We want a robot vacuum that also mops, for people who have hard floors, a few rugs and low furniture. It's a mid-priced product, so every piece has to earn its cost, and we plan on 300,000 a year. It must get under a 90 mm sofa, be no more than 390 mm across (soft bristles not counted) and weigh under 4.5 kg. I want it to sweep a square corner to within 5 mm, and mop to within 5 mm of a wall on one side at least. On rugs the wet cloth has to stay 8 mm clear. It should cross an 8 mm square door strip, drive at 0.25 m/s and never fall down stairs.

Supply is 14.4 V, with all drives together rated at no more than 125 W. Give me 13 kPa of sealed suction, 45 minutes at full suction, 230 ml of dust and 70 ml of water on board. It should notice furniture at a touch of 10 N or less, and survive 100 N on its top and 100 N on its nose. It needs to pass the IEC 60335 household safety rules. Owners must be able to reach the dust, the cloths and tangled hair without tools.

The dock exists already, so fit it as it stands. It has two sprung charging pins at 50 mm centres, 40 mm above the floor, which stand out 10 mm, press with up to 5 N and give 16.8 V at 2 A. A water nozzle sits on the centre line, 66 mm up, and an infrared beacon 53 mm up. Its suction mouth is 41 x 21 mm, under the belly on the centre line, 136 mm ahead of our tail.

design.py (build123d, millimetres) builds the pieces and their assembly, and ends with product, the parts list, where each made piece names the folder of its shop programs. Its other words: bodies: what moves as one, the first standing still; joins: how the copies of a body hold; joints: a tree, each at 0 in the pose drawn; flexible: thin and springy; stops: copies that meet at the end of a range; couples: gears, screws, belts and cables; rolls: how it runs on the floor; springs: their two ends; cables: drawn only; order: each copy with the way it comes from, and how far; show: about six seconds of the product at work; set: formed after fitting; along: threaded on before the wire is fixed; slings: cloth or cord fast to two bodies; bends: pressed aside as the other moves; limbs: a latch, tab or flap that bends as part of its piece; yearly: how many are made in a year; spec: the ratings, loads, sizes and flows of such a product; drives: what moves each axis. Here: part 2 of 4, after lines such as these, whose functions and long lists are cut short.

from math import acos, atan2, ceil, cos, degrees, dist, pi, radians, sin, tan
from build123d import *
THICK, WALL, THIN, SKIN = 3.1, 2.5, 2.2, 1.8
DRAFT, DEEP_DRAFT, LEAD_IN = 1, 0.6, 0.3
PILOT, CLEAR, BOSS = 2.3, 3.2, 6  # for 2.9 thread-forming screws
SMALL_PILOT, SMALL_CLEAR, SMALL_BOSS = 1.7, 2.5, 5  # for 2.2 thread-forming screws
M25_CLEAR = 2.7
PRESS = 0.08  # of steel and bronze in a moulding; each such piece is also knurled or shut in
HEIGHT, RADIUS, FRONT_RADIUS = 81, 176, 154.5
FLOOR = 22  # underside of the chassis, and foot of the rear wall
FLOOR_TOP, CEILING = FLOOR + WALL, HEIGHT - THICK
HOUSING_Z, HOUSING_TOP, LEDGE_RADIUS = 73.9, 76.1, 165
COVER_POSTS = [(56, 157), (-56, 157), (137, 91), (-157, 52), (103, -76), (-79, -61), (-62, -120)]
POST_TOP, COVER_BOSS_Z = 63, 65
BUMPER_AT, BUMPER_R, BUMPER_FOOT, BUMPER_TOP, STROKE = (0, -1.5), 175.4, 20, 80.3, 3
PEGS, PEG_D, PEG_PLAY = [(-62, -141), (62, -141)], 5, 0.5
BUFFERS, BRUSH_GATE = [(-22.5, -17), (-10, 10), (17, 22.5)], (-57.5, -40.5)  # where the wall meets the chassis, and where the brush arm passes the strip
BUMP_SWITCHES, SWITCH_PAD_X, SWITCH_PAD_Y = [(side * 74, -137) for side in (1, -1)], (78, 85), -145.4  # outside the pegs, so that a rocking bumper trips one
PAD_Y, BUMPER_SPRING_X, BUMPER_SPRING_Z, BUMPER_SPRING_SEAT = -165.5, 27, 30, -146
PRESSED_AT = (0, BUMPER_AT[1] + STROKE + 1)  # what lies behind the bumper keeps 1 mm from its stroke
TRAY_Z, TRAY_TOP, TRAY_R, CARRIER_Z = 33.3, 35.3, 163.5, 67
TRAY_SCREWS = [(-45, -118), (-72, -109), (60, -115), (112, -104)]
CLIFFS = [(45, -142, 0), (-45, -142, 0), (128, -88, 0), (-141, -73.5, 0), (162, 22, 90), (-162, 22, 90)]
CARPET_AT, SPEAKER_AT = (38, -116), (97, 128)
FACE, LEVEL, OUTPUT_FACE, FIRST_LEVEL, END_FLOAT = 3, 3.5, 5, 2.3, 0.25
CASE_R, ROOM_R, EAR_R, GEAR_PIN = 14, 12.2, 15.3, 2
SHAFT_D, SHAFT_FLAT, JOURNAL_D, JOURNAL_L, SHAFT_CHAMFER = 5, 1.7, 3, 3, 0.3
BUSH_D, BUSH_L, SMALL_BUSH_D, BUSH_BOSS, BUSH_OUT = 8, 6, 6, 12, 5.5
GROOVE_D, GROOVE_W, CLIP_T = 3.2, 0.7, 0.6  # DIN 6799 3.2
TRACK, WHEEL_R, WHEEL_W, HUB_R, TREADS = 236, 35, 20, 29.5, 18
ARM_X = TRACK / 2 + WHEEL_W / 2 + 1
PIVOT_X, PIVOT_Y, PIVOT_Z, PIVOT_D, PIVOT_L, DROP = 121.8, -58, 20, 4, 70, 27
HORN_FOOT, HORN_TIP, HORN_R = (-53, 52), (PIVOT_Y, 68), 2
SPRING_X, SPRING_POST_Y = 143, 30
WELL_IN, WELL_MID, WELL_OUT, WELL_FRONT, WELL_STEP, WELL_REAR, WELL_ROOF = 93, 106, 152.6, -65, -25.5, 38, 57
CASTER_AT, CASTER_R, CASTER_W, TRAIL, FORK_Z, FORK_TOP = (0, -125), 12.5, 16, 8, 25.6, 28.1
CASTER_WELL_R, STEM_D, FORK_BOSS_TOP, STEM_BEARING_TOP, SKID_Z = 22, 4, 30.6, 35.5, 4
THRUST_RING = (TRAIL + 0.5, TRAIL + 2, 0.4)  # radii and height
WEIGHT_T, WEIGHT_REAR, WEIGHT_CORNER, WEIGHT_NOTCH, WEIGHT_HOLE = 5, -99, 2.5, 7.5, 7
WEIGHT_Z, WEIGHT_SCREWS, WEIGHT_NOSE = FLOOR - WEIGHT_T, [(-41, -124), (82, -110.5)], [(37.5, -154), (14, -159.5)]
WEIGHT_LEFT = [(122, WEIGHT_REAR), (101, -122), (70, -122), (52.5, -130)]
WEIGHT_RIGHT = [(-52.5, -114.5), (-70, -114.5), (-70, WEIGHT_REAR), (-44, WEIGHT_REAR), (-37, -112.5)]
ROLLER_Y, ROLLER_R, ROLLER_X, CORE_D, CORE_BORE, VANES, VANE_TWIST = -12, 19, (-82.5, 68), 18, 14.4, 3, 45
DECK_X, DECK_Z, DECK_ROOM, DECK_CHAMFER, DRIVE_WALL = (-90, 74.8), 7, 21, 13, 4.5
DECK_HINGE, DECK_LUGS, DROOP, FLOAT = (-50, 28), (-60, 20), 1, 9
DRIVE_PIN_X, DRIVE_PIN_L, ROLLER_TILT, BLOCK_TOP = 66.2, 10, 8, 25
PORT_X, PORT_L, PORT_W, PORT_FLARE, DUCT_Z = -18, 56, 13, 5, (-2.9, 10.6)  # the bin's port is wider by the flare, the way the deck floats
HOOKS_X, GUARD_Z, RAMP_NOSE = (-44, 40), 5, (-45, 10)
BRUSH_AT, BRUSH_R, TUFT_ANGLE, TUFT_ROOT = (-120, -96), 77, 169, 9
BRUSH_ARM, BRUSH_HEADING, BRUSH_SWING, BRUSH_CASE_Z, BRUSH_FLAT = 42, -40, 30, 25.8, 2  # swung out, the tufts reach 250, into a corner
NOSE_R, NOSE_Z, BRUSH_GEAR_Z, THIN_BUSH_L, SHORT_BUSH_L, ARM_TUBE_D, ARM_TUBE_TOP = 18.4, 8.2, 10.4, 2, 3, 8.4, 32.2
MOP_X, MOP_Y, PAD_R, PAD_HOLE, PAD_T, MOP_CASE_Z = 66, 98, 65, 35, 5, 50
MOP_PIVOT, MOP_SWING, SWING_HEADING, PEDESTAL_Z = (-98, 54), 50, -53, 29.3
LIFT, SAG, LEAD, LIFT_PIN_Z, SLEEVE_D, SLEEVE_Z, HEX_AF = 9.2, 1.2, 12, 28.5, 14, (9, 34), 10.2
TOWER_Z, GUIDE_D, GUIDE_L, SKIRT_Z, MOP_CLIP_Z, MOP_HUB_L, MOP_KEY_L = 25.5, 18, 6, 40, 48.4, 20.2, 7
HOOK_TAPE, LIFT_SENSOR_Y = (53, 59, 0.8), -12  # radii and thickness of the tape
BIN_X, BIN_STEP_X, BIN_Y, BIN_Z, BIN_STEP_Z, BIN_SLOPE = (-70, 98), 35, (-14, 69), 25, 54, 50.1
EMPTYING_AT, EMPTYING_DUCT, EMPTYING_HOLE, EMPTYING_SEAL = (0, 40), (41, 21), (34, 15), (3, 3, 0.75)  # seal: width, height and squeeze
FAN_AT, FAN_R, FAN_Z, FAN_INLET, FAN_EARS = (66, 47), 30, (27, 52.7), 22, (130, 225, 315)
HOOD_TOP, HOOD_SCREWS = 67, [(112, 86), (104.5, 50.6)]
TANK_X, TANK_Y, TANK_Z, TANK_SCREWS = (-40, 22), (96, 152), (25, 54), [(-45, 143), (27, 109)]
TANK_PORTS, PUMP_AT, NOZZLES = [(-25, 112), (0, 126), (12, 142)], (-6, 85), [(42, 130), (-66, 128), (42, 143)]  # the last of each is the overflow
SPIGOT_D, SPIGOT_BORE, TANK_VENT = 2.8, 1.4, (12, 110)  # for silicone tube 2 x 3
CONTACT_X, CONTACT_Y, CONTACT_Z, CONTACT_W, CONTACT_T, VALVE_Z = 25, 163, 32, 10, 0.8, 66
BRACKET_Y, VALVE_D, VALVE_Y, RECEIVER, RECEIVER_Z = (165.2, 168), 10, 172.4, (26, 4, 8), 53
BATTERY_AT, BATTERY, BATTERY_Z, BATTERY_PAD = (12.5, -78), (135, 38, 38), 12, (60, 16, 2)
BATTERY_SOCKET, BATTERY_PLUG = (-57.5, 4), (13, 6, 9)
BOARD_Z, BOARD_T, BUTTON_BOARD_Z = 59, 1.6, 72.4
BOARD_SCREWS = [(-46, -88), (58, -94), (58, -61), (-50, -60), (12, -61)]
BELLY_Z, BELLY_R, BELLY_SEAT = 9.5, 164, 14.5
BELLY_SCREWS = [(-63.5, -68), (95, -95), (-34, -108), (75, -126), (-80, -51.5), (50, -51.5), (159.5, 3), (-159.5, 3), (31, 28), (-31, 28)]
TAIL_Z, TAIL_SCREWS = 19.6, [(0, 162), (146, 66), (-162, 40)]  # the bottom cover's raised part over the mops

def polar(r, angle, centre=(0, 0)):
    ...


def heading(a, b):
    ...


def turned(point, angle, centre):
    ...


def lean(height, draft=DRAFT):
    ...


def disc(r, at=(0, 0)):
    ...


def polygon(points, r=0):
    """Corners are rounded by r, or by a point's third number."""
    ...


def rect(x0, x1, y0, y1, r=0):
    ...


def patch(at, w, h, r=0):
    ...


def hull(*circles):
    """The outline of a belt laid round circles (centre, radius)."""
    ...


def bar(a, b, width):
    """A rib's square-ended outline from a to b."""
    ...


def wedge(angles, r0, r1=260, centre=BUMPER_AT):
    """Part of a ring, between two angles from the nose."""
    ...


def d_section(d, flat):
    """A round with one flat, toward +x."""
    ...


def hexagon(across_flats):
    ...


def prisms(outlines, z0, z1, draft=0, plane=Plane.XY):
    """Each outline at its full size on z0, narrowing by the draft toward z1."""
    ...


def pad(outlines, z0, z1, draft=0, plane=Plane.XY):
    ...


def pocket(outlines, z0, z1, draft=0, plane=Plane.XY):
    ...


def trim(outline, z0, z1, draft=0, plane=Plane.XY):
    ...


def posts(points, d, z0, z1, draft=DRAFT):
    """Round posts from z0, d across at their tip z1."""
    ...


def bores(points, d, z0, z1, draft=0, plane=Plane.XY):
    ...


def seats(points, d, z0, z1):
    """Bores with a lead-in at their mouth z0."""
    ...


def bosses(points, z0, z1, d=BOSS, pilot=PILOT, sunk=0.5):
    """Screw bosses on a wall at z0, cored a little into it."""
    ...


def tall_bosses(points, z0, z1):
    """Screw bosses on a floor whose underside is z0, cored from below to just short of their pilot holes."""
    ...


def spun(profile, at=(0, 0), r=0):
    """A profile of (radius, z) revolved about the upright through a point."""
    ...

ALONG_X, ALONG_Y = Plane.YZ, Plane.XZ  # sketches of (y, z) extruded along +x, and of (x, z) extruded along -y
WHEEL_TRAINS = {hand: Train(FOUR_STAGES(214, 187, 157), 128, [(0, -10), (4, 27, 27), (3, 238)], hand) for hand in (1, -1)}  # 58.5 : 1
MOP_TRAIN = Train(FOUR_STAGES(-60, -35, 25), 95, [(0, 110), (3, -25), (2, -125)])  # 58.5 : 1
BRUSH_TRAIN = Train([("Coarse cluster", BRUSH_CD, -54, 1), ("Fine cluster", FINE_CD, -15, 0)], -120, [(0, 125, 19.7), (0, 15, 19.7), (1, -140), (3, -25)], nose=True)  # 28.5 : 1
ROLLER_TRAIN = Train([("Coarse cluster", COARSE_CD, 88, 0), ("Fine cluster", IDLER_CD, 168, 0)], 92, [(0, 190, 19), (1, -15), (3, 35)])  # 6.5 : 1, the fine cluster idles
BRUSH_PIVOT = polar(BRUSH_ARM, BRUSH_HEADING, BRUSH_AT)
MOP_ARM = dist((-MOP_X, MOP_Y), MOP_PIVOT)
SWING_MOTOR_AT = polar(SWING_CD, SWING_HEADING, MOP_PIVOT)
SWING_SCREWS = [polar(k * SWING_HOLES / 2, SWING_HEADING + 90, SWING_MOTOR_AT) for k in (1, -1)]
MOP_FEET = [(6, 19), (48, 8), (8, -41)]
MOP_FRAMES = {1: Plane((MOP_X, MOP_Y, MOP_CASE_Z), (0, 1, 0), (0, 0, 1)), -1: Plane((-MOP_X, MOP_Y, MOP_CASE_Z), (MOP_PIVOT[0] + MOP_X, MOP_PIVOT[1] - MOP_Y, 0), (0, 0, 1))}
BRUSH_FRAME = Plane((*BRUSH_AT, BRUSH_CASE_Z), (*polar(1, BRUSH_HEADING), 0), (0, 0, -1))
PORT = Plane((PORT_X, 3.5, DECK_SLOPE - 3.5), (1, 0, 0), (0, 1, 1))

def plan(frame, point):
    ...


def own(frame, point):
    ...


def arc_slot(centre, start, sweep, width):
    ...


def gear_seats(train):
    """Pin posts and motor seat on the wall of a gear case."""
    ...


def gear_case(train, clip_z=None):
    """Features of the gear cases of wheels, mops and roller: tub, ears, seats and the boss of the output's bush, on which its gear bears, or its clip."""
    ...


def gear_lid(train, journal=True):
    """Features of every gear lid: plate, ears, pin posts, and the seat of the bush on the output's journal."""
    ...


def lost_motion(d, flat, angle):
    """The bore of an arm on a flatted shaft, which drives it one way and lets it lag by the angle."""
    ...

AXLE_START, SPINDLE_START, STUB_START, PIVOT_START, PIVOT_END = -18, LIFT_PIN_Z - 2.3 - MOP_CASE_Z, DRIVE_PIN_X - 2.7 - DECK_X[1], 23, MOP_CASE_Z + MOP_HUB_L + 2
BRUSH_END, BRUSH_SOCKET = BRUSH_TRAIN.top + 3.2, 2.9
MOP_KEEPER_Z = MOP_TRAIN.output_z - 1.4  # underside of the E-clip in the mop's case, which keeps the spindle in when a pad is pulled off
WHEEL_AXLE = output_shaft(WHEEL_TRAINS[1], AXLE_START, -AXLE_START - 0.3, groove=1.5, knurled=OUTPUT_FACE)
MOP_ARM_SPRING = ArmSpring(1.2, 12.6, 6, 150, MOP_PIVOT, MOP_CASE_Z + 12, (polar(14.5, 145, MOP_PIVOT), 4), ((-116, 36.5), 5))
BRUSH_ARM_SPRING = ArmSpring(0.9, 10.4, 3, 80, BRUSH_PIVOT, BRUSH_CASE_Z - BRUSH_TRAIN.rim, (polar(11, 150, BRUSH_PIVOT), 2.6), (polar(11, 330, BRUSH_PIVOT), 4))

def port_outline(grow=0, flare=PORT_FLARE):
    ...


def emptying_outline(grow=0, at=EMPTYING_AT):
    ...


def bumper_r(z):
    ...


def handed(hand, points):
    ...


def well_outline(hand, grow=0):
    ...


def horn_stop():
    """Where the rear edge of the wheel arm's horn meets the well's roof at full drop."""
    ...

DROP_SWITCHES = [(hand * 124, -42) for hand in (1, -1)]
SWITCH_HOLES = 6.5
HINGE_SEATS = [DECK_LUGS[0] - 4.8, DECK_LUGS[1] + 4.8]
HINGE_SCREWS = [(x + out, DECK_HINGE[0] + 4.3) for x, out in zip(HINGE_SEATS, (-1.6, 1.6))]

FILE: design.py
KEEPER_SCREWS = [(hand * x, PIVOT_Y + y) for hand in (1, -1) for x, y in ((WELL_IN - 4.4, -4.9), (WELL_OUT + 4.4, 4.9))]  # their washers shut the wheels' saddles
FAN_SCREWS = [polar(FAN_R + 5, a, FAN_AT) for a in FAN_EARS]
PUMP_SCREWS = [(PUMP_AT[0] + side * 26, PUMP_AT[1]) for side in (1, -1)]
CONTACT_SCREWS = [(side * CONTACT_X, CONTACT_Y) for side in (1, -1)]
MOP_SCREWS = [plan(MOP_FRAMES[1], p) for p in MOP_FEET]
SEAT_Z, TANK_EAR_Z = 32, TANK_Z[1] - 2  # tops of the low bosses under fan, pump, hood and contacts, and of the tank's


def cliff_outline(cliff, grow):
    w, h = (12, 7) if cliff[2] == 0 else (7, 12)
    return patch(cliff, w + 2 * grow, h + 2 * grow, 1.5 + grow)


def mop_ways():
    return [disc(SLEEVE_D / 2 + 1.5, (MOP_X, MOP_Y)), arc_slot(MOP_PIVOT, (-MOP_X, MOP_Y), MOP_SWING, SLEEVE_D + 3)]


def brush_sweep(points, r):
    """Circles round points of the brush arm, along its swing."""
    return [(turned(plan(BRUSH_FRAME, p), BRUSH_SWING * k, BRUSH_PIVOT), r) for p in points for k in (0, 0.5, 1)]


def brush_bay():
    return hull(*brush_sweep(BRUSH_TRAIN.tub, CASE_R + 1), ((-130, -112), 10))


def make_chassis():
    floor = (disc(171, PRESSED_AT) & rect(-200, 200, -200, -48)) + rect(-163.5, 163.5, -48.1, 11) + (disc(RADIUS - WALL - 0.3) & rect(-200, 200, 11, 200))
    floor -= [wedge((-50, 61), 164.5, centre=PRESSED_AT), brush_bay()]
    pressed = (0, BUMPER_AT[1] + STROKE)
    floor += [wedge(angles, 160, bumper_r(FLOOR_TOP) - THIN - 0.02, pressed) for angles in BUFFERS]
    battery_top = BATTERY_Z + BATTERY[2] + 0.5
    pedestal = lambda grow: hull((MOP_PIVOT, 11.7 + grow), *[(p, 3.2 + grow) for p in SWING_SCREWS], (SWING_MOTOR_AT, 8.2 + grow))
    inside, slope = RADIUS - WALL - 0.4, lean(HOUSING_Z - FLOOR_TOP, DEEP_DRAFT)  # two walls back the top cover's
    backing = spun([(inside - 2.6, FLOOR_TOP), (inside, FLOOR_TOP), (inside - slope, HOUSING_Z), (inside - 2.6 + slope, HOUSING_Z)])
    sectors = [polygon([polar(r, a - 90) for r, a in ((140, a0), (200, a0), (200, a1), (140, a1))]) for a0, a1 in ((127, 143), (203, 225))]
    with BuildPart() as part:
        pad(floor, FLOOR, FLOOR_TOP)
        # Wheel wells, battery bay, caster well and the pedestal of the mop arm's gears
        pad([well_outline(hand, THIN) for hand in (1, -1)], FLOOR, WELL_ROOF + THIN, DEEP_DRAFT)
        pad([patch((hand * TRACK / 2, 0), WHEEL_W + 7, 62, 4) for hand in (1, -1)], WELL_ROOF + THIN, 73.6, DRAFT)
        pad(patch(BATTERY_AT, BATTERY[0] + 6, BATTERY[1] + 6, 4), FLOOR, battery_top + THIN, DEEP_DRAFT)
        pad(pedestal(THIN), FLOOR, PEDESTAL_Z + THIN, DRAFT)
        posts([CASTER_AT], 2 * (CASTER_WELL_R + THIN), FLOOR, FORK_TOP + 0.5 + THIN)
        pocket([well_outline(hand) for hand in (1, -1)], FLOOR, WELL_ROOF, DEEP_DRAFT)
        pocket([patch((hand * TRACK / 2, 0), WHEEL_W + 3, 58, 2) for hand in (1, -1)], WELL_ROOF, 71.6, DRAFT)
        pocket(patch(BATTERY_AT, BATTERY[0] + 1.6, BATTERY[1] + 1.6, 2), FLOOR, battery_top, DEEP_DRAFT)
        pocket(patch(BATTERY_AT, BATTERY_PAD[0] + 3, BATTERY_PAD[1] + 3, 3), battery_top, battery_top + 0.9)
        pocket(pedestal(0), FLOOR, PEDESTAL_Z, DRAFT)
        bores([CASTER_AT], 2 * CASTER_WELL_R, FLOOR, FORK_TOP + 0.5, DRAFT)
        # Suspension: saddles for the pivot pins, upper stops, spring posts, and the slots whose rear ends stop the drop
        front, rear = PIVOT_Y - 3.9, PIVOT_Y + 3.9
        outer = [(WELL_OUT + 0.01, front), (WELL_OUT + 4.9, front), (WELL_OUT + 6.6, PIVOT_Y + 0.6), (WELL_OUT + 6.6, rear), (WELL_OUT + 0.01, rear)]  # leaves the bumper room to rock
        saddles = [shape for hand in (1, -1) for shape in (rect(hand * (WELL_IN - 8), hand * (WELL_IN - 0.01), front, rear), polygon(handed(hand, outer)))]
        pad(saddles, FLOOR, PIVOT_Z - PIVOT_D / 2, DRAFT)
        posts(KEEPER_SCREWS, 5.9, FLOOR, PIVOT_Z - PIVOT_D / 2)
        posts(KEEPER_SCREWS, 5.9, FLOOR_TOP, FLOOR_TOP + 3)
        bores(KEEPER_SCREWS, PILOT, PIVOT_Z - PIVOT_D / 2, FLOOR_TOP + 1.5)
        pocket([patch((hand * PIVOT_X, PIVOT_Y), PIVOT_L + 0.6, PIVOT_D + 0.16) for hand in (1, -1)], PIVOT_Z - PIVOT_D / 2, FLOOR, DRAFT)
        pad([rect(hand * 131, hand * 146, 1.2, 3.4) for hand in (1, -1)], WELL_ROOF, WHEEL_R + CASE_R - 0.1, DRAFT)
        spring_posts = [(hand * SPRING_X, SPRING_POST_Y) for hand in (1, -1)]
        posts(spring_posts, 6, WELL_ROOF + THIN, HORN_TIP[1] - 4)
        posts(spring_posts, 3.8, HORN_TIP[1] - 4, HOUSING_Z - 0.4)
        pocket([rect(hand * (ARM_X - 0.6), hand * (SPRING_X + 5), WELL_FRONT + 2.5, horn_stop()) for hand in (1, -1)], WELL_ROOF, WELL_ROOF + THIN)
        pad([disc(0.97, (x, y + k * SWITCH_HOLES / 2)) for x, y in DROP_SWITCHES for k in (1, -1)], WELL_ROOF + THIN, WELL_ROOF + THIN + 3)
        # Bearings of the caster's stem and of both arms, and the posts of the arms' springs
        posts([CASTER_AT], 13.4, FORK_TOP + 1, FORK_BOSS_TOP + THIN)
        posts([CASTER_AT], 9, FORK_BOSS_TOP + THIN, STEM_BEARING_TOP)
        bores([CASTER_AT], 9, FORK_TOP, FORK_BOSS_TOP + 0.1)
        seats([CASTER_AT], STEM_D + 0.2, FORK_BOSS_TOP + 0.1, STEM_BEARING_TOP)
        posts([MOP_PIVOT], 11.6, PEDESTAL_Z + THIN, MOP_CASE_Z - 0.2)
        posts([MOP_PIVOT], 11.6, PEDESTAL_Z, PIVOT_START + OUTPUT_FACE + 0.2)
        seats([MOP_PIVOT], BUSH_D - PRESS, MOP_CASE_Z - 0.2, MOP_CASE_Z - 0.2 - BUSH_L)
        seats([MOP_PIVOT], BUSH_D - PRESS, PIVOT_START + OUTPUT_FACE + 0.2, PIVOT_START + OUTPUT_FACE + 0.2 + BUSH_L)
        bores([MOP_PIVOT], 6.6, MOP_CASE_Z, FLOOR, DEEP_DRAFT)
        bores([SWING_MOTOR_AT], 7.2, PEDESTAL_Z, PEDESTAL_Z + THIN)
        bores(SWING_SCREWS, M25_CLEAR, PEDESTAL_Z, PEDESTAL_Z + THIN)
        posts([MOP_ARM_SPRING.post[0]], MOP_ARM_SPRING.post[1], WELL_ROOF + THIN, HOUSING_Z - 0.4, DEEP_DRAFT)
        posts([BRUSH_ARM_SPRING.post[0]], BRUSH_ARM_SPRING.post[1], FLOOR, BRUSH_ARM_SPRING.z + 2.2, DEEP_DRAFT)
        posts([BRUSH_PIVOT], ARM_TUBE_D + 4.6, FLOOR, FLOOR - 6)
        bores([BRUSH_PIVOT], ARM_TUBE_D + 0.56, FLOOR - 6, FLOOR_TOP, DEEP_DRAFT)
        # Roller deck: saddles for its hinge pin, and ribs that end its droop
        hinge_top = DECK_HINGE[1] + 1.55
        pad([patch((x, DECK_HINGE[0]), 6, 7) for x in HINGE_SEATS], FLOOR_TOP, hinge_top, DRAFT)
        posts(HINGE_SCREWS, 5.6, FLOOR_TOP, hinge_top)
        posts(HINGE_SCREWS, 5.6, FLOOR, FLOOR - 3.5)
        bores(HINGE_SCREWS, PILOT, hinge_top, FLOOR - 2)
        pocket(rect(HINGE_SEATS[0] - 1, HINGE_SEATS[1] + 1, DECK_HINGE[0] - 1.6, DECK_HINGE[0] + 1.6), hinge_top, DECK_HINGE[1] - 1.5, DRAFT)
        pad([patch((x, -41.5), 5, 2) for x in DECK_LUGS], FLOOR_TOP, DECK_LUG_Z - lean(9.5, DROOP))
        # Bumper: spring troughs and switch pegs
        for side in (1, -1):
            pad(rect(side * BUMPER_SPRING_X - 5, side * BUMPER_SPRING_X + 5, -158, BUMPER_SPRING_SEAT + 2), FLOOR_TOP, TRAY_Z, DRAFT)
            pocket(rect(side * BUMPER_SPRING_X - 3.3, side * BUMPER_SPRING_X + 3.3, -160, BUMPER_SPRING_SEAT + 0.1), TRAY_Z, FLOOR_TOP, DRAFT)
            pad(rect(side * BUMPER_SPRING_X - 0.8, side * BUMPER_SPRING_X + 0.8, -157, BUMPER_SPRING_SEAT + 0.5), FLOOR_TOP, BUMPER_SPRING_Z - 3.1)
        pad([disc(0.97, (x + k * SWITCH_HOLES / 2, y)) for x, y in BUMP_SWITCHES for k in (1, -1)], FLOOR_TOP, FLOOR_TOP + 3)
        # Stiffening ribs
        ribs = [((-40, -104), (-10, -104)), ((10, -104), (84, -104)), ((-50, 75), (28, 75)), ((34, 90), (34, 152)), ((-48, 154), (48, 154)), ((70, -128), (70, -110)), ((90, -118), (90, -76)), ((-140, 46), (-140, 84))]
        pad([bar(a, b, 1.8) for a, b in ribs], FLOOR_TOP, FLOOR_TOP + 3)
        add([backing & sector for sector in prisms(sectors, FLOOR_TOP, HOUSING_Z, DEEP_DRAFT)])
        pad([rect(hand * 160.2, hand * 162.8, -44, 8) for hand in (1, -1)], FLOOR_TOP, HOUSING_Z, DEEP_DRAFT)  # flanks behind the bumper's ends
        # Bosses
        posts(TAIL_SCREWS, BOSS, FLOOR_TOP, SEAT_Z - 1)
        bores(TAIL_SCREWS, PILOT, FLOOR, SEAT_Z - 2.3)
        bosses(TRAY_SCREWS, FLOOR_TOP, TRAY_Z)
        bosses(FAN_SCREWS + PUMP_SCREWS + CONTACT_SCREWS + HOOD_SCREWS, FLOOR_TOP, SEAT_Z)
        tall_bosses(MOP_SCREWS, FLOOR, MOP_CASE_Z)
        tall_bosses(TANK_SCREWS, FLOOR, TANK_EAR_Z)
        bosses(BOARD_SCREWS, battery_top + THIN, BOARD_Z, sunk=0.8)
        bosses(BELLY_SCREWS, FLOOR, BELLY_SEAT)
        bosses(WEIGHT_SCREWS, FLOOR, WEIGHT_Z + 0.4, sunk=WALL)  # they locate the counterweight, and end short of its washers
        posts(COVER_POSTS, 10.4, FLOOR, POST_TOP, DEEP_DRAFT)
        bores(COVER_POSTS, 7.6, FLOOR, POST_TOP - 2, DEEP_DRAFT)
        bores(COVER_POSTS, CLEAR, POST_TOP - 2, POST_TOP)
        posts([(x + side * (CONTACT_W / 2 + 1.5), y + 2) for x, y in CONTACT_SCREWS for side in (1, -1)], 2.5, FLOOR_TOP, SEAT_Z + 1.2)  # keep the contacts square
        pad(rect(100.7, 102.7, 57, 79.5), FLOOR_TOP, FAN_Z[0] + 2.8, DRAFT)  # closes under the fan's spout
        # Bracket of the refill valve and the dock receiver
        pad([rect(-15, 15, *BRACKET_Y), *[rect(side * 9.8, side * 12.2, 156, BRACKET_Y[0] + 1.2) for side in (1, -1)]], FLOOR_TOP, VALVE_Z + 4, DEEP_DRAFT)
        pocket(polygon([(-VALVE_D / 2, VALVE_Z - VALVE_D / 2), (VALVE_D / 2, VALVE_Z - VALVE_D / 2), (VALVE_D / 2 + 0.2, VALVE_Z + 5), (-VALVE_D / 2 - 0.2, VALVE_Z + 5)]), -160, -170, plane=ALONG_Y)
        # Water nozzles: a spigot above, a drip spout below
        posts(NOZZLES, SPIGOT_D, FLOOR_TOP, FLOOR_TOP + 7)
        posts(NOZZLES, 3.2, FLOOR, TAIL_Z - 0.6)
        bores(NOZZLES, SPIGOT_BORE, FLOOR, FLOOR_TOP + 7)
        bores(NOZZLES, 1.8, TAIL_Z - 0.6, FLOOR_TOP - 1)
        # Openings in the floor
        roller_bay = polygon([(-90.6, -38.5), (66, -38.5), (66, -52), (90.6, -52), (90.6, 16), (-90.6, 16)], 1)
        peg_slots = [hull(((x, y + PEG_PLAY / 2), (PEG_D + PEG_PLAY) / 2), ((x, y + STROKE + PEG_PLAY), (PEG_D + PEG_PLAY) / 2)) for x, y in PEGS]
        speaker = [disc(1.2, polar(r, a, SPEAKER_AT)) for r in (4, 7.5) for a in range(0, 360, 60)]
        pocket([roller_bay, *peg_slots, *speaker, *[cliff_outline(c, 0.1) for c in CLIFFS], disc(6.05, CARPET_AT), emptying_outline(EMPTYING_SEAL[0] + 0.4),
                *mop_ways()], FLOOR, FLOOR_TOP)
        # Ways for the leads of the wheel motors and of the battery
        pocket([patch((hand * 98, -49), 8, 14, 2) for hand in (1, -1)], WELL_ROOF, WELL_ROOF + THIN)
        pocket(patch((BATTERY_AT[0] + BATTERY_SOCKET[0], BATTERY_AT[1] + BATTERY_SOCKET[1]), 18, 10, 2), battery_top, battery_top + THIN)
    return part.part


def weight_corners():
    """The counterweight passes in front of the caster's well, between the sensors, the bumper's tongues and the bosses."""
    well = [polar(CASTER_WELL_R + 5, 202.5 + 45 * k, CASTER_AT) for k in range(4)]
    cliff_x, cliff_y = CLIFFS[0][0], CLIFFS[0][1] + 5
    carpet_x, carpet_y = CARPET_AT[0] + WEIGHT_NOTCH, CARPET_AT[1] - WEIGHT_NOTCH
    front = [(cliff_x + WEIGHT_NOTCH, cliff_y), (cliff_x - WEIGHT_NOTCH, cliff_y), *WEIGHT_NOSE]
    left = [(well[-1][0], carpet_y), (carpet_x, carpet_y), (carpet_x, WEIGHT_REAR), *WEIGHT_LEFT]
    right = [*WEIGHT_RIGHT, (well[0][0], WEIGHT_RIGHT[-1][1])]
    return [(*p, WEIGHT_CORNER) for p in (*left, *front, *handed(-1, front[::-1]), *right)] + [(*p, 4 * WEIGHT_CORNER) for p in well]


def make_counterweight():
    """Keeps the caster down while the pads are lifted and the tank is full."""
    with BuildPart() as part:
        pad(polygon(weight_corners()), 0, WEIGHT_T)
        bores(WEIGHT_SCREWS, WEIGHT_HOLE, 0, WEIGHT_T)
    return part.part


def mop_recess(grow):
    half = [(14 - 0.3 * grow, 55 - grow, 8), (47 - 0.3 * grow, 31 - grow, 8), (85 + 0.3 * grow, 31 - grow, 8), (100 + 0.3 * grow, 41 - grow, 8),
            (158 - grow, 41 - grow, 4 - grow), (158 - grow, 13 - grow, 2 + grow), (190, 13 - grow), (190, 190)]
    return polygon(half + handed(-1, half[::-1]))


BELLY_RIBS = [((-72, -56), (84, -56)), ((-62, -102), (108, -102)), ((30, -109), (30, -152)), ((-28, -114), (-28, -152)), ((55, -109), (55, -134)), ((-56, -109), (-56, -134)),
              ((86, -68), (86, -88)), ((99, -50), (99, 34)), ((-99, -50), (-99, 34))]


def make_bottom_cover():
    inside, rim, top = BELLY_Z + THICK, 15.8, FLOOR - 0.1
    within = spun([(0, BELLY_Z), (BELLY_R - 1.5, BELLY_Z), (BELLY_R + 5, rim), (BELLY_R + 4.9, FLOOR), (0, FLOOR)], PRESSED_AT)
    with BuildPart() as part:
        add(spun([(0, BELLY_Z), (BELLY_R, BELLY_Z, 3), (BELLY_R + 6.5, rim), (BELLY_R + 3.4, rim), (BELLY_R - 0.6, inside), (0, inside)], PRESSED_AT))
        add(prisms(mop_recess(2.3), BELLY_Z + 1, top, DRAFT)[0] & within)
        pad(mop_recess(1) & (disc(RADIUS - WALL - 0.3) - rect(-200, 200, -10, 16) + disc(BELLY_R + 4.7, PRESSED_AT)), TAIL_Z, top)
        pocket(mop_recess(0), BELLY_Z, TAIL_Z, DRAFT)
        pocket(patch(BATTERY_AT, BATTERY[0] + 1, BATTERY[1] + 1, 2), inside, BATTERY_Z)
        pad([bar(a, b, 1.8) for a, b in BELLY_RIBS], inside, inside + 3)
        posts(BELLY_SCREWS, 9.6, inside, BELLY_SEAT)
        posts([CASTER_AT], 2 * CASTER_WELL_R + 3.6, inside, top)
        pad(emptying_outline(EMPTYING_SEAL[0] + 0.2), BELLY_Z, EMPTYING_TOP, DEEP_DRAFT)
        bores(BELLY_SCREWS, 6.4, BELLY_Z, BELLY_SEAT - 2)
        bores(BELLY_SCREWS + TAIL_SCREWS, CLEAR, BELLY_Z, FLOOR)
        pocket([disc(CASTER_WELL_R + 0.2, CASTER_AT), emptying_outline(0.2)], BELLY_Z, EMPTYING_TOP, DRAFT)
        wheels = [rect(hand * (WELL_MID + 0.5), hand * (WELL_OUT - 0.2), PIVOT_Y + 2, WELL_REAR - 1, 4) for hand in (1, -1)]
        roller = rect(-93, 92, RAMP_NOSE[0] - 1, 21, 2)
        brush_arm = hull(*brush_sweep([(0, 0)], NOSE_R + 1), *brush_sweep(BRUSH_TRAIN.tub, CASE_R + 1), *brush_sweep(BRUSH_TRAIN.ears, SMALL_BOSS / 2 + 1.2), (BRUSH_PIVOT, 8.5))
        keepers = [hull((p, 5.2), ((p[0] * 0.92, p[1] + 3), 5.2)) for p in KEEPER_SCREWS[1::2]]
        pocket([*wheels, *keepers, roller, brush_arm, *[cliff_outline(c, 0.8) for c in CLIFFS[:4]], disc(7, CARPET_AT)], BELLY_Z, FLOOR, -DEEP_DRAFT)
        pocket([*mop_ways(), *[cliff_outline(c, 0.3) for c in CLIFFS[4:]], *[disc(2, p) for p in NOZZLES], disc(9, SPEAKER_AT)], TAIL_Z, FLOOR)
    return part.part


# ---------------------------------------------------------------- drive wheels and caster


def arm_point(hand, y, z):
    return (hand * y, z - WHEEL_R)


def wheel_arm(hand):
    train, pivot = WHEEL_TRAINS[hand], arm_point(hand, PIVOT_Y, PIVOT_Z)
    foot, tip, tube_end = arm_point(hand, *HORN_FOOT), arm_point(hand, *HORN_TIP), WELL_IN + 0.5 - ARM_X
    with BuildPart() as part:
        posts([pivot], 8.6, 0, train.rim)
        pad([bar(pivot, train.motor, 2.2), bar(pivot, train.pins[-1], 2.2)], 0, train.rim, DRAFT)
        pad(hull((foot, HORN_R), (tip, HORN_R)), 0, 9, DRAFT)
        posts([tip], 3.4, 9, SPRING_X + 4 - ARM_X)  # takes the spring's eye
        gear_case(train)
        posts([pivot], 8.2, 0, tube_end, DEEP_DRAFT)
        bores([pivot], 5.6, train.rim, tube_end + 6, DEEP_DRAFT)
        bores([pivot], PIVOT_D + 0.2, tube_end, 0)
    return part.part


def wheel_arm_lid(hand):
    train, pivot = WHEEL_TRAINS[hand], arm_point(hand, PIVOT_Y, PIVOT_Z)
    with BuildPart() as part:
        pad(hull((pivot, 4.3), (train.pins[-1], 9), (train.motor, 9)), train.rim, train.top)
        posts([pivot], 8, train.top, WELL_OUT - 0.4 - ARM_X)
        gear_lid(train)
        seats([pivot], PIVOT_D + 0.2, WELL_OUT - 0.4 - ARM_X, train.rim)
    return part.part


def make_left_wheel_arm():
    return wheel_arm(1)


def make_right_wheel_arm():
    return wheel_arm(-1)


def make_left_arm_lid():
    return wheel_arm_lid(1)


def make_right_arm_lid():
    return wheel_arm_lid(-1)


HUB_SEAT = AXLE_START + WHEEL_AXLE.groove + GROOVE_W + WHEEL_W / 2 + 1  # where the E-clip bears on the hub
DISH = (10, 22)  # radii at floor and mouth: room for the clip beside the axle, and for its applicator


def make_wheel_hub():
    """About z, the arm on +z; the dished face shows on -z."""
    half = WHEEL_W / 2
    with BuildPart() as part:
        add(spun([(0, -half + 0.5), (HUB_R - 0.2, -half + 0.5), (HUB_R, half), (HUB_R - 2, half), (HUB_R - 2.4, -half + 2.5),
                  (DISH[1] + 0.5, -half + 2.5), (DISH[0] + 0.5, HUB_SEAT + 2), (5.2, HUB_SEAT + 2), (4.9, half + 0.7), (0, half + 0.7)]))
        pad([bar(polar(4, a), polar(HUB_R - 1.2, a), 1.6) for a in range(30, 360, 60)], -half + 2.5, half - 4, DEEP_DRAFT)
        add(spun([(0, HUB_SEAT), (DISH[0], HUB_SEAT), (DISH[1], -half + 0.5), (0, -half + 0.5)]), mode=Mode.SUBTRACT)
        for end in (HUB_SEAT, half + 0.7):  # the seat on the axle is narrowest at its middle
            pocket(d_section(SHAFT_D + 0.04, SHAFT_FLAT + 0.02), 3, end, -DEEP_DRAFT)
    return part.part


def make_tyre():
    """Two rows of staggered blocks, moulded over the hub."""
    half, step, root = WHEEL_W / 2, 360 / TREADS, WHEEL_R - 2
    block = polygon([polar(r, a) for r, a in ((root - 1, -4.8), (WHEEL_R, -4.2), (WHEEL_R, 0), (WHEEL_R, 4.2), (root - 1, 4.8))])
    with BuildPart() as part:
        add(spun([(HUB_R - 0.2, -half + 0.5), (root - lean(half), -half + 0.5), (root, 0), (root - lean(half), half), (HUB_R, half)]))
        row = prisms([Rot(0, 0, k * step) * block for k in range(TREADS)], 0, -half + 0.9, DRAFT)
        add(row + [Rot(180, 0, step / 2) * tread for tread in row])
    return part.part


def caster_axle_holes():
    return [prisms(disc((3 - PRESS) / 2, (TRAIL, CASTER_R)), side * (CASTER_W / 2), side * 40, plane=ALONG_X)[0] for side in (1, -1)]


def make_caster_fork():
    """Its cheeks are skids, which lift the nose until a sill is only SKID_Z high for the wheel.
    Its ring, just outside the trail, keeps it upright and runs on the well's roof in silicone grease."""
    with BuildPart() as part:
        pad(disc(CASTER_WELL_R - 1.5), FORK_Z, FORK_TOP)
        for side in (1, -1):
            pad(rect(side * (CASTER_W / 2 + 0.2), side * (CASTER_W / 2 + 3.4), -16.5, TRAIL + 7), FORK_Z, SKID_Z, DEEP_DRAFT)
        pocket([polygon([(-17, BELLY_Z + 1.5), (1, SKID_Z - 0.1), (-17, SKID_Z - 0.1)]), polygon([(TRAIL + 7.1, BELLY_Z), (TRAIL + 1, SKID_Z - 0.1), (TRAIL + 7.1, SKID_Z - 0.1)])], -15, 15, plane=ALONG_X)
        posts([(0, 0)], 8.2, FORK_TOP, FORK_BOSS_TOP)
        pad(disc(THRUST_RING[1]) - disc(THRUST_RING[0]), FORK_TOP, FORK_TOP + THRUST_RING[2], DRAFT)
        seats([(0, 0)], STEM_D - PRESS, FORK_Z, FORK_BOSS_TOP)
        add(caster_axle_holes(), mode=Mode.SUBTRACT)
    return part.part

def make_caster_wheel():
    half = CASTER_W / 2
    with BuildPart() as part:
        with BuildSketch(Plane.XZ):
            with BuildLine():
                ThreePointArc((CASTER_R - 1.6, -half + 0.5), (CASTER_R, 0), (CASTER_R - 1.6, half - 0.5))
                side = [(CASTER_R - 1.6, half - 0.5), (CASTER_R - 3.2, half - 0.5), (CASTER_R - 3.4, 1.2), (3.6, 1.2), (3.4, half), (1.6, half)]
                Polyline(*side, *[(r, -z) for r, z in side[::-1]])
            make_face()
        revolve(axis=Axis.Z)
    return part.part


STEM_GROOVE = STEM_BEARING_TOP + 0.1 - FORK_Z
STEM_L, STEM_HEAD = STEM_GROOVE + GROOVE_W + 1.2, (6.4, 1.2)


def make_caster_stem():
    """Knurled where it sits in the fork."""
    r, (head, high) = STEM_D / 2, STEM_HEAD
    with BuildPart() as part:
        add(spun([(0, -high), (head / 2, -high, 0.4), (head / 2, 0), (r, 0), (r, STEM_GROOVE), (GROOVE_D / 2, STEM_GROOVE), (GROOVE_D / 2, STEM_GROOVE + GROOVE_W),
                  (r, STEM_GROOVE + GROOVE_W), (r, STEM_L - 0.3), (r - 0.3, STEM_L), (0, STEM_L)]))
    return part.part


# ---------------------------------------------------------------- roller deck

DECK_LUG_Z, DECK_LUG_NOSE = FLOOR_TOP + 0.7, 4.5
HOOK_Z, BARB = 15, 0.7
DUCT_FOOT, DUCT_FOLD, DUCT_NECK, DUCT_COLLAR, DUCT_BULGE, DUCT_WALL, DUCT_SPREAD = 1.5, 4, 6.5, 9.2, 8.5, 0.9, 0.65
HOOK_FACE = DECK_ROOM + 3.6
RAMP_HEEL = ROLLER_Y - HOOK_FACE - 1.9
DECK_FEET, FOOT_T = [(17.5, -5), (-27.5, 1.5)], 2  # screws of the drive case, about the roller


def deck_section(grow=0, bottom=DECK_Z):
    top, half, cut = ROLLER_R + DECK_ROOM + grow, DECK_ROOM + grow, DECK_CHAMFER + grow * (2 - 2**0.5)
    side = [(half + lean(top - cut - bottom), bottom), (half, top - cut), (half - cut, top)]
    return polygon([(ROLLER_Y + y, z) for y, z in side] + [(ROLLER_Y - y, z) for y, z in side[::-1]])


def deck_side_holes():
    """For the hinge pin, and for the drive's bush and screws."""
    hinge = [prisms(disc(1.6, DECK_HINGE), x - 2 * way, 130 * way, plane=ALONG_X)[0] for x, way in zip(DECK_LUGS, (-1, 1))]
    drive = prisms([disc(BUSH_BOSS / 2 + 0.2, (ROLLER_Y, ROLLER_R)), *[disc(SMALL_PILOT / 2, (ROLLER_Y + y, ROLLER_R + z)) for y, z in DECK_FEET]], DECK_X[1] - DRIVE_WALL - 0.6, DECK_X[1] + 1, plane=ALONG_X)
    return hinge, drive


def make_roller_deck():
    x0, x1 = DECK_X
    with BuildPart() as part:
        pad(deck_section(2), x0 - 1, x1 + 1, plane=ALONG_X)
        trim(rect(x0, 100, -80, 60), DECK_Z, 50, DEEP_DRAFT)
        pad(rect(x1 - DRIVE_WALL - 0.2, x1 + 1, -44, -30), DECK_Z, 25, DRAFT)
        pocket(rect(-60, 30, 0, 50), x1, x1 + 2, plane=ALONG_X)  # seat of the drive case
        pad([patch((x, ROLLER_Y), 14, 2 * DECK_ROOM + 6.8) for x in HOOKS_X], DECK_Z, HOOK_Z, DRAFT)  # ledges for the guard's hooks
        pad([rect(x - 1.6, x + 1.6, DECK_HINGE[0] - DECK_LUG_NOSE, ROLLER_Y - 12) for x in DECK_LUGS], DECK_LUG_Z, DECK_HINGE[1] + 4, DRAFT)
        for x in DECK_LUGS:  # a rib under each lug
            add(prisms(rect(x - 2, x + 2, -45, ROLLER_Y - 12), DECK_Z, DECK_LUG_Z, DRAFT)[0] & prisms(rect(x - 5, x + 5, ROLLER_Y - DECK_ROOM - 3.6, ROLLER_Y), DECK_LUG_Z, DECK_Z, DRAFT)[0])
        add(prisms(deck_section(), x0, x1, plane=ALONG_X)[0] & prisms(rect(x0 + 2, x1 - DRIVE_WALL, -80, 60), DECK_Z, 50, DEEP_DRAFT)[0], mode=Mode.SUBTRACT)
        pad([patch((x, ROLLER_Y), 1.4, 9) for x in range(-66, 61, 12)], ROLLER_R + DECK_ROOM, 2 * ROLLER_R + 0.5)  # comb
        pad([patch((x0 + 3, ROLLER_Y + side * 14), 4, 1.6) for side in (1, -1)], 35, BLOCK_TOP + 0.2, DRAFT)  # the idle block stands against these
        pocket(polygon([(RAMP_HEEL + 0.4, DECK_Z), (RAMP_NOSE[0], RAMP_NOSE[1] + 2.3), (RAMP_NOSE[0], DECK_Z)]), x1 - DRIVE_WALL - 1, x1 + 2, plane=ALONG_X)  # over the guard's ramp
        pocket(port_outline(1, 0), -2.2, 1, plane=PORT)
        add([hole for holes in deck_side_holes() for hole in holes], mode=Mode.SUBTRACT)
    return part.part


def make_roller_guard():
    """Four hooks hold it; their 45 degree backs let go at a pull of about 30 N on one side. Its ramp starts above the belly, and lifts the deck over a sill."""
    x0, x1 = DECK_X
    face, (nose, high) = HOOK_FACE, RAMP_NOSE
    ramp = polygon([(RAMP_HEEL + 2.5, GUARD_Z), (RAMP_HEEL, GUARD_Z), (nose, high), (nose + 0.1, high + 2), (RAMP_HEEL, DECK_Z), (RAMP_HEEL + 2.5, DECK_Z)])
    with BuildPart() as part:
        pad(polygon([(x0, RAMP_HEEL), (x1 - 0.3, RAMP_HEEL), (x1 - 0.3, 2 * ROLLER_Y - RAMP_HEEL, 2), (x0, 2 * ROLLER_Y - RAMP_HEEL, 2)]), GUARD_Z, DECK_Z)
        add(prisms(ramp, x0, x1, plane=ALONG_X)[0] & prisms(rect(x0 + 0.3, x1 - 0.6, -60, 0), GUARD_Z, FLOOR, DRAFT)[0])
        pad([rect(x0 + 9, x1 - 9, ROLLER_Y + side * 19.6, ROLLER_Y + side * 21.1) for side in (1, -1)], DECK_Z, DECK_Z + 2.5)  # locate it in the deck
        pad(rect(x0 + 8, x1 - 8, ROLLER_Y + 16.2, ROLLER_Y + 17.7), GUARD_Z, 2, DRAFT)  # scraper lip
        pocket(rect(ROLLER_X[0] - 0.5, ROLLER_X[1] + 0.5, ROLLER_Y - 16, ROLLER_Y + 16, 1), GUARD_Z, DECK_Z)
        for side in (1, -1):
            hook = [(face + 0.2, DECK_Z), (face + 1.4, DECK_Z), (face + 1, HOOK_Z + 2.8), (face + 0.2, HOOK_Z + 2.8), (face - 0.2 - BARB, HOOK_Z + 0.9), (face - 0.2 - BARB, HOOK_Z + 0.6), (face, HOOK_Z - 0.3)]
            for x in HOOKS_X:
                add(prisms(polygon([(ROLLER_Y + side * y, z) for y, z in hook]), x - 6, x + 6, plane=ALONG_X)[0] & prisms(rect(x - 5, x + 5, -60, 40), DECK_Z, FLOOR, DRAFT)[0])
            pocket([rect(x - 6, x + 6, ROLLER_Y + side * (face - 2), ROLLER_Y + side * (face + 0.2)) for x in HOOKS_X], DECK_Z, GUARD_Z, -DRAFT)  # lets the core form the barb
    return part.part


def make_drive_case():
    with BuildPart() as part:
        pad([hull((DECK_FEET[0], 3.6), ((0, 0), 9)), hull((DECK_FEET[1], 3.6), ((-16, 12), 8))], 0, FOOT_T)
        bores(DECK_FEET, SMALL_CLEAR, 0, FOOT_T)
        gear_case(ROLLER_TRAIN)
    return part.part


def make_drive_lid():
    with BuildPart() as part:
        gear_lid(ROLLER_TRAIN)
    return part.part


ROLLER_L, PLUG_FLANGE, PLUG_L = ROLLER_X[1] - ROLLER_X[0], 1.5, 8
CORE_HALF = ROLLER_L / 2 - PLUG_FLANGE


def core_bores():
    r = CORE_BORE / 2
    return [spun([(0, way), (r - 0.3 - lean(CORE_HALF, DEEP_DRAFT), way), (r - 0.3, way * (CORE_HALF - PLUG_L)), (r, way * (CORE_HALF - PLUG_L)), (r, way * 130), (0, way * 130)]) for way in (1, -1)]


def make_roller_core():
    with BuildPart() as part:
        pad(disc(CORE_D / 2), -CORE_HALF, CORE_HALF)
        add(core_bores(), mode=Mode.SUBTRACT)
    return part.part


VANE_ROOT = CORE_D / 2 + 1.3


def vee(section):
    """A section wound out from the roller's middle to both ends."""
    half = Solid.extrude_linear_with_rotation(section, (0, 0, 0), (0, 0, CORE_HALF), VANE_TWIST)
    return [half, half.mirror(Plane.XY)]


def strip_section(grow=0):
    """A row of bristles on a T-shaped backing."""
    half = [(VANE_ROOT - 1, 1.5 + grow), (VANE_ROOT + 1 + grow, 1.5 + grow), (VANE_ROOT + 1 + grow, 1 + grow), (VANE_ROOT + 2.4, 1 + grow), (ROLLER_R - 0.3, 1.9 + grow)]
    return polygon(half + [(r, -w) for r, w in half[::-1]]) - disc(VANE_ROOT + 0.03 - grow)


STRIP_ANGLES = range(180 // VANES, 360, 360 // VANES)


def bristle_strip():
    with BuildPart() as part:
        add(vee(strip_section().face()), clean=False)
    return part.part


def make_roller_vanes():
    """Three thin vanes in a V, on a skin moulded over the core; between them, channels whose lips close over the bristle strips' backings."""
    with BuildSketch() as section:
        Circle(VANE_ROOT)
        add([polygon([turned(p, a, (0, 0)) for p in ((VANE_ROOT - 1, -0.9), (ROLLER_R - 0.1, -0.5), (ROLLER_R - 0.1, 0.5), (VANE_ROOT - 1, 0.9))]) for a in range(0, 360, 360 // VANES)])
        add([Rot(0, 0, a) * (polygon([(VANE_ROOT - 1, -3.1), (VANE_ROOT + 2.2, -2.3), (VANE_ROOT + 2.2, 2.3), (VANE_ROOT - 1, 3.1)]) - strip_section(0.03)) for a in STRIP_ANGLES])
    with BuildPart() as part:
        add(vee(section.face()), clean=False)
        add(prisms(disc(CORE_D / 2), -CORE_HALF - 1, CORE_HALF + 1), mode=Mode.SUBTRACT, clean=False)
    return part.part


def roller_plug(web):
    pad(disc(12), 0, -PLUG_FLANGE)  # keeps hair off the bearing
    pad(disc(CORE_BORE / 2 - 0.02), 0, PLUG_L - 2, DEEP_DRAFT)
    add(spun([(4.2, web), (5.6, web), (5.7, PLUG_L), (4.1, PLUG_L)]), mode=Mode.SUBTRACT)


def make_drive_plug():
    """Its slot takes the stub's cross pin, and its flared seat lets the roller tilt to come out."""
    with BuildPart() as part:
        roller_plug(3.6)
        add(spun([(0, -PLUG_FLANGE), (3.3, -PLUG_FLANGE), (SHAFT_D / 2 + 0.2, 1), (SHAFT_D / 2 + 0.2, 3.8), (0, 3.8)]), mode=Mode.SUBTRACT)
        pocket(patch((0, 0), DRIVE_PIN_L + 1, GEAR_PIN + 0.35), -PLUG_FLANGE, 2.2, DRAFT)
    return part.part


def make_idle_plug():
    with BuildPart() as part:
        roller_plug(1)
        seats([(0, 0)], 2.96, -PLUG_FLANGE, 3.3)
    return part.part


def make_idle_block():
    """Carries the roller's idle bush and comes out with the roller; the guard keeps it up in the deck. z along the roller."""
    with BuildPart() as part:
        pad(deck_section(-0.2) & rect(-50, 30, 0, BLOCK_TOP), 0, 2)
        posts([(ROLLER_Y, ROLLER_R)], 10, 2, 4.7)
        seats([(ROLLER_Y, ROLLER_R)], SMALL_BUSH_D - PRESS, 4.7, 4.7 - JOURNAL_L)
    return part.part


def duct_form(rows):
    """A ruled loft through rows of (growth beyond the port, flare, height)."""
    return Solid.make_loft([(Pos(0, 0, z) * port_outline(grow, flare)).wire() for grow, flare, z in rows], ruled=True)


def duct_bore(grow=0):
    (sole, tip), flare = DUCT_Z, PORT_FLARE
    return duct_form([(grow, 0, sole), (grow, 0, DUCT_FOOT), (grow + DUCT_BULGE, flare / 2, DUCT_FOLD), (grow, flare, DUCT_NECK), (grow, flare, DUCT_COLLAR), (grow + DUCT_SPREAD, flare, tip)])


def make_suction_duct():
    """A soft bellows of one thin, deep fold. Its foot is buttoned into the floating deck like a grommet, its collar is glued in the well, and its lip presses on the bin."""
    (sole, tip), flare, wall, rise, lip = DUCT_Z, PORT_FLARE, DUCT_WALL, 0.65, 0.92
    crest = [(DUCT_BULGE + wall, flare / 2, DUCT_FOLD + side * rise) for side in (-1, 1)]
    with BuildPart() as part:
        pad(port_outline(2, 0), sole, -2)
        pad(port_outline(0.98, 0), -2, 0)
        pad(port_outline(2.2, 0), 0, DUCT_FOOT - rise)
        add(duct_form([(wall, 0, DUCT_FOOT - rise), *crest, (wall, flare, DUCT_NECK + rise)]))
        pad(port_outline(2.6), 7.1, 7.95)
        pad(port_outline(1.5), 7.95, DUCT_COLLAR)
        add(duct_form([(lip, flare, DUCT_COLLAR), (lip + DUCT_SPREAD, flare, tip)]))
        add(duct_bore(), mode=Mode.SUBTRACT)
    return part.part


# ---------------------------------------------------------------- side brush

HUB_FLOOR = BRUSH_CASE_Z - BRUSH_END
HUB_Z, HUB_TOP, HUB_ARM = 4.2, HUB_FLOOR + BRUSH_SOCKET, 34
TUFT_Z, TUFT_W, TUFT_H = 5.2, 3.6, 2
HUB_MIDDLE, TUFT_ANGLES = TUFT_Z + TUFT_H / 2, (0, 120, 240)
SWING_SHAFT_L = 8.5
SWING_SHAFT_END = TRAY_TOP - SWING_SHAFT_L


def countersinks(points, d, z, way):
    """For 90 degree heads of diameter d, from the face z inward along way."""
    add([spun([(0, z), (d / 2, z), (d / 2, z + 0.1 * way), (0, z + (0.1 + d / 2) * way)], p) for p in points], mode=Mode.SUBTRACT)


def make_brush_gear_case():
    """A tub for motor and clusters, which stays inside the bumper, and a low nose that passes under it."""
    train = BRUSH_TRAIN
    with BuildPart() as part:
        pad(train.outline(CASE_R), NOSE_Z, 0, DRAFT)
        pad([train.outline(CASE_R), disc(NOSE_R)], NOSE_Z, train.rim, DRAFT)
        posts(train.ears, SMALL_BOSS, NOSE_Z, train.rim)
        pocket(train.outline(ROOM_R), train.rim, SKIN, DRAFT)
        pocket(disc(NOSE_R - SKIN), train.rim, NOSE_Z + SKIN, DRAFT)
        gear_seats(train)
        seats(train.ears, SMALL_PILOT, train.rim, train.rim - 5.5)
        posts([(0, 0)], 9, NOSE_Z + SKIN, NOSE_Z + THIN_BUSH_L)
        seats([(0, 0)], SMALL_BUSH_D - PRESS, NOSE_Z + THIN_BUSH_L, NOSE_Z)
    return part.part


def make_brush_arm():
    """Lid of the gear case, with the tube that turns in the chassis."""
    train, pivot, (peg, peg_d) = BRUSH_TRAIN, (BRUSH_ARM, 0), BRUSH_ARM_SPRING.peg
    end, shoulder, bush = BRUSH_CASE_Z - ARM_TUBE_TOP, BRUSH_CASE_Z - SWING_SHAFT_END - 0.1, train.top - SHORT_BUSH_L
    with BuildPart() as part:
        pad([disc(NOSE_R - lean(train.rim - NOSE_Z)), hull((pivot, 7), (train.pins[-1], 9), ((4, 0), 12))], train.rim, train.top)
        gear_lid(train, journal=False)
        countersinks(train.ears, 4, train.top, -1)
        posts([(0, 0)], 11.6, train.rim, bush)
        seats([(0, 0)], BUSH_D - PRESS, bush, train.top)
        posts([pivot], ARM_TUBE_D, train.rim, end, DEEP_DRAFT)
        posts([own(BRUSH_FRAME, peg)], peg_d, train.rim, train.rim - 2.4)
        bores([pivot], 5.9, train.top, shoulder, DEEP_DRAFT)
        pocket(Pos(*pivot) * lost_motion(4.08, 1.52, -BRUSH_SWING), end, shoulder)
    return part.part


def make_brush_hub():
    """Three bevelled arms, moulded round the tufts; the screw's head lies flush."""
    arms, top = [bar((0, 0), polar(HUB_ARM, a), TUFT_W + 4.4) for a in TUFT_ANGLES], 2 * HUB_MIDDLE - HUB_Z
    with BuildPart() as part:
        for z in (HUB_Z, top):
            pad(arms, HUB_MIDDLE, z, 30)
        add(spun([(0, HUB_Z), (8.5, HUB_Z), (11, HUB_MIDDLE), (10, top), (4.8, top), (4.7, HUB_TOP), (0, HUB_TOP)]))
        pocket([bar(polar(TUFT_ROOT, a), polar(HUB_ARM + 1, a), TUFT_W) for a in TUFT_ANGLES], TUFT_Z, TUFT_Z + TUFT_H)
        pocket([wedge((a + 108, a + 192), 5.2, 8, (0, 0)) for a in TUFT_ANGLES], top, top - 2.2)
        pocket(Rot(0, 0, BRUSH_HEADING - TUFT_ANGLE) * d_section(SHAFT_D + 0.1, BRUSH_FLAT + 0.05), HUB_TOP, HUB_FLOOR)
        bores([(0, 0)], M25_CLEAR, HUB_Z, HUB_TOP)
        countersinks([(0, 0)], 5, HUB_Z, 1)
    return part.part


def tuft():
    """A bound bundle of nylon bristles that fans out toward the floor."""
    rows = [(TUFT_ROOT, TUFT_W, TUFT_H, TUFT_Z), (HUB_ARM + 1, TUFT_W, TUFT_H, TUFT_Z), (48, 5, 3, 3.4), (62, 8.5, 3, 1.8), (BRUSH_R - 12, 9.4, 2.8, 1.4)]
    with BuildPart() as part:
        for x, w, h, z in rows:
            with BuildSketch(Plane.YZ.offset(x)):
                with Locations((0, z + h / 2)):
                    Rectangle(w, h)
        loft(ruled=True)
        for k in range(-2, 3):  # the tips part into strands
            for x, y, w, h, z in ((BRUSH_R - 14, 1.7 * k, 1.9, 2.6, 1.7), (BRUSH_R - 0.3 * k * k, 2.9 * k, 2.1, 1.8, 0.1)):
                with BuildSketch(Plane.YZ.offset(x)):
                    with Locations((y, z + h / 2)):
                        Rectangle(w, h)
            loft(ruled=True)
    return part.part


# ---------------------------------------------------------------- mops


# The wrap spring slips at 10 N mm while the mop turns forward, and holds the sleeve with 60 or more in reverse, where the lift needs 25.
WRAP_WIRE, WRAP_R, WRAP_TURNS, WRAP_PITCH, WRAP_BEND, WRAP_LEG, WRAP_FREE = 0.7, 7.05, 3, 0.75, 0.8, 1.6, 25
WRAP_HEIGHT = WRAP_TURNS * WRAP_PITCH + WRAP_WIRE


def make_wrap_spring():
    inside, outside = WRAP_R - WRAP_WIRE / 2, WRAP_R + WRAP_WIRE / 2
    with BuildPart() as part:
        add(spun([(inside, 0), (outside, 0), (outside, WRAP_HEIGHT), (inside, WRAP_HEIGHT)]))
        pad(disc(WRAP_WIRE / 2 - 0.01, (-WRAP_BEND, WRAP_WIRE / 2)), WRAP_R, WRAP_R + WRAP_BEND + WRAP_LEG, plane=ALONG_X)
    return part.part


def mop_case(swings):
    tower = TOWER_Z - MOP_CASE_Z
    with BuildPart() as part:
        if swings:
            pivot, seat, (peg, peg_d) = (MOP_ARM, 0), MOP_ARM_SPRING.z - MOP_CASE_Z, MOP_ARM_SPRING.peg
            peg = own(MOP_FRAMES[-1], peg)
            pad(hull((pivot, 5.6), (MOP_TRAIN.motor, 12), (peg, 3)), 0, SKIN)
            pad([bar(pivot, end, 2) for end in (peg, *[polar(11, a, MOP_TRAIN.motor) for a in (35, -35)])], 0, seat, DRAFT)
            posts([peg], peg_d, 0, seat + 5, DEEP_DRAFT)
            posts([pivot], 10, 0, MOP_HUB_L)
            posts([pivot], BUSH_BOSS, 0, BUSH_L + 2)
            seats([pivot], BUSH_D - PRESS, 0, BUSH_L)
            bores([pivot], SHAFT_D + 0.8, 0, MOP_HUB_L - MOP_KEY_L, DEEP_DRAFT)
            pocket(Pos(*pivot) * lost_motion(SHAFT_D + 0.08, SHAFT_FLAT + 0.02, MOP_SWING), MOP_HUB_L - MOP_KEY_L, MOP_HUB_L)
        else:
            pad([hull((foot, 4), (min(MOP_TRAIN.axes, key=lambda p: dist(p, foot)), 9)) for foot in MOP_FEET], 0, SKIN)
            bores(MOP_FEET, CLEAR, 0, SKIN)
        gear_case(MOP_TRAIN, MOP_KEEPER_Z)
        # The tower guides the lift sleeve, below in a bush and above between ribs; the wrap spring lies between, its leg in a keyway
        bush, ribs, seat = tower + GUIDE_L, tower + GUIDE_L + WRAP_HEIGHT + 0.3, (GUIDE_D - PRESS) / 2
        add(spun([(8.3, 0), (11.3, 0), (11, tower), (seat + LEAD_IN, tower), (seat + 0.05, tower + LEAD_IN), (seat, bush - 2), (seat, bush), (8.6, bush)]))
        pad([bar(polar(6.5, a), polar(9, a), 1.9) for a in range(30, 360, 60)], 0, ribs, DEEP_DRAFT)
        bores([(0, 0)], SLEEVE_D - 0.12, ribs, 0, DEEP_DRAFT)
        pocket(rect(7, 9.8, -1.5, 1.5), tower, ribs, DEEP_DRAFT)
        pad(rect(-3.4, 3.4, LIFT_SENSOR_Y, -9.8), 0, tower, DEEP_DRAFT)
    return part.part


def make_fixed_mop_case():
    return mop_case(False)


def make_mop_arm():
    return mop_case(True)


def make_mop_lid():
    with BuildPart() as part:
        gear_lid(MOP_TRAIN)
    return part.part


SOCKET_TOP, STAKES, LUGS = 14.7, (4.4, 0.5), (5.05, 1)  # inner radius and height of the three stakes that hold the magnet, and of their lugs as moulded


def lift_sleeve(hand, stakes=STAKES):
    """Hangs on the spindle's cross pin by a helical ramp: run forward, the pin drives the step at the ramp's top; reversed, it winds the sleeve up
    while the wrap spring keeps it from turning. The ramp is relieved by SAG at the step, so that the spring presses the pad on the floor."""
    foot, top = SLEEVE_Z
    start, knee, end, roof = -12, 45, 340.5, top - 2
    under = lambda a: LIFT_PIN_Z + 1.25 - LEAD * a / 360 + SAG * max(0, 1 - a / knee)

    def flight(a, b):
        fall = under(a) - under(b)
        rails = [Edge.make_helix(360 * fall / (b - a), fall, r, (0, 0, under(a)), (0, 0, -1), lefthand=hand > 0) for r in (2.5, 5.6)]
        solid = Solid.extrude(Face.make_surface_from_curves(*rails), (0, 0, top - under(b)))
        return solid.rotate(Axis.Z, hand * a - heading((0, 0), tuple(rails[0] @ 0))) & prisms(disc(9), foot, top - 1)[0]

    with BuildPart() as part:
        r, tip = SLEEVE_D / 2 + 0.02, SLEEVE_D / 2 + 0.02 - lean(SKIRT_Z - foot, DEEP_DRAFT)
        add(spun([(0, foot), (r, foot), (tip, SKIRT_Z - 0.5), (tip - 0.5, SKIRT_Z), (0, SKIRT_Z)]))
        bores([(0, 0)], 9.2, SKIRT_Z, top, DRAFT)
        pocket(hexagon(HEX_AF + 0.2), foot, SOCKET_TOP, DEEP_DRAFT)
        bores([(0, 0)], 10.06, SOCKET_TOP, SOCKET_TOP + 2)
        pad([wedge((a - 12, a + 12), stakes[0], 6.2, (0, 0)) for a in (90, 210, 330)], SOCKET_TOP, SOCKET_TOP - stakes[1])
        bores([(0, 0)], 9.84, SOCKET_TOP + 2, roof + 0.3, DEEP_DRAFT)
        add(flight(start, knee))
        add(flight(knee, end))
        stop = hand * (360 * LIFT / LEAD + 20.5)
        pad(wedge(sorted((stop + 90, stop + 90 + hand * 14)), 2.6, 5.5, (0, 0)), LIFT_PIN_Z - LIFT + 2, LIFT_PIN_Z - LIFT - 1.5)  # ends the lift
        bores([(0, 0)], SHAFT_D + 0.6, SOCKET_TOP + 2, roof + 0.3, DEEP_DRAFT)
        bores([(0, 0)], SHAFT_D + 0.2, roof, top)
    return part.part


def make_left_lift_sleeve():
    return lift_sleeve(1)


def make_right_lift_sleeve():
    return lift_sleeve(-1)


def make_mop_carrier():
    top = PAD_T + 2
    with BuildPart() as part:
        pad(disc(PAD_R - 4), PAD_T, top)
        add(spun([(PAD_R - 6, top), (PAD_R - 4.2, top), (PAD_R - 4.3, top + 1.6), (PAD_R - 5.9, top + 1.6)]))  # keeps the water on the pad
        pad([bar(polar(4.5, a), polar(PAD_R - 5, a), 1.5) for a in range(0, 360, 60)], top, top + 1.6)
        pad(hexagon(HEX_AF), top, SOCKET_TOP - STAKES[1], DEEP_DRAFT)
        posts([(0, 0)], 2 * STAKES[0] - 0.4, SOCKET_TOP - STAKES[1], SOCKET_TOP)
        add(spun([(15.5, PAD_T), (17.5, PAD_T), (17.4, PAD_T - 2.5), (15.6, PAD_T - 2.5)]))  # centres the pad
        pocket(disc(HOOK_TAPE[1] + 0.1) - disc(HOOK_TAPE[0] - 0.1), PAD_T, PAD_T + HOOK_TAPE[2])
        bores([(0, 0)], 6.1, SOCKET_TOP, SOCKET_TOP - 2)
        bores([(0, 0)], 6.4, PAD_T, SOCKET_TOP - 3.6, DRAFT)
        pocket([wedge((a + 96, a + 144), r, r + 12, (0, 0)) for a in range(0, 360, 60) for r in (22, 40)], PAD_T, top)  # let the water through
    return part.part


def make_mop_pad():
    """Microfibre on a loop backing; the hot die seals its edges."""
    with BuildPart() as part:
        pad(disc(PAD_R) - disc(PAD_HOLE / 2), 0, PAD_T)
    return part.part


# ---------------------------------------------------------------- bin, exhaust, tank and contacts

BIN_INSET = 2.3
BIN_SHELF = BIN_STEP_Z + BIN_INSET + SKIN
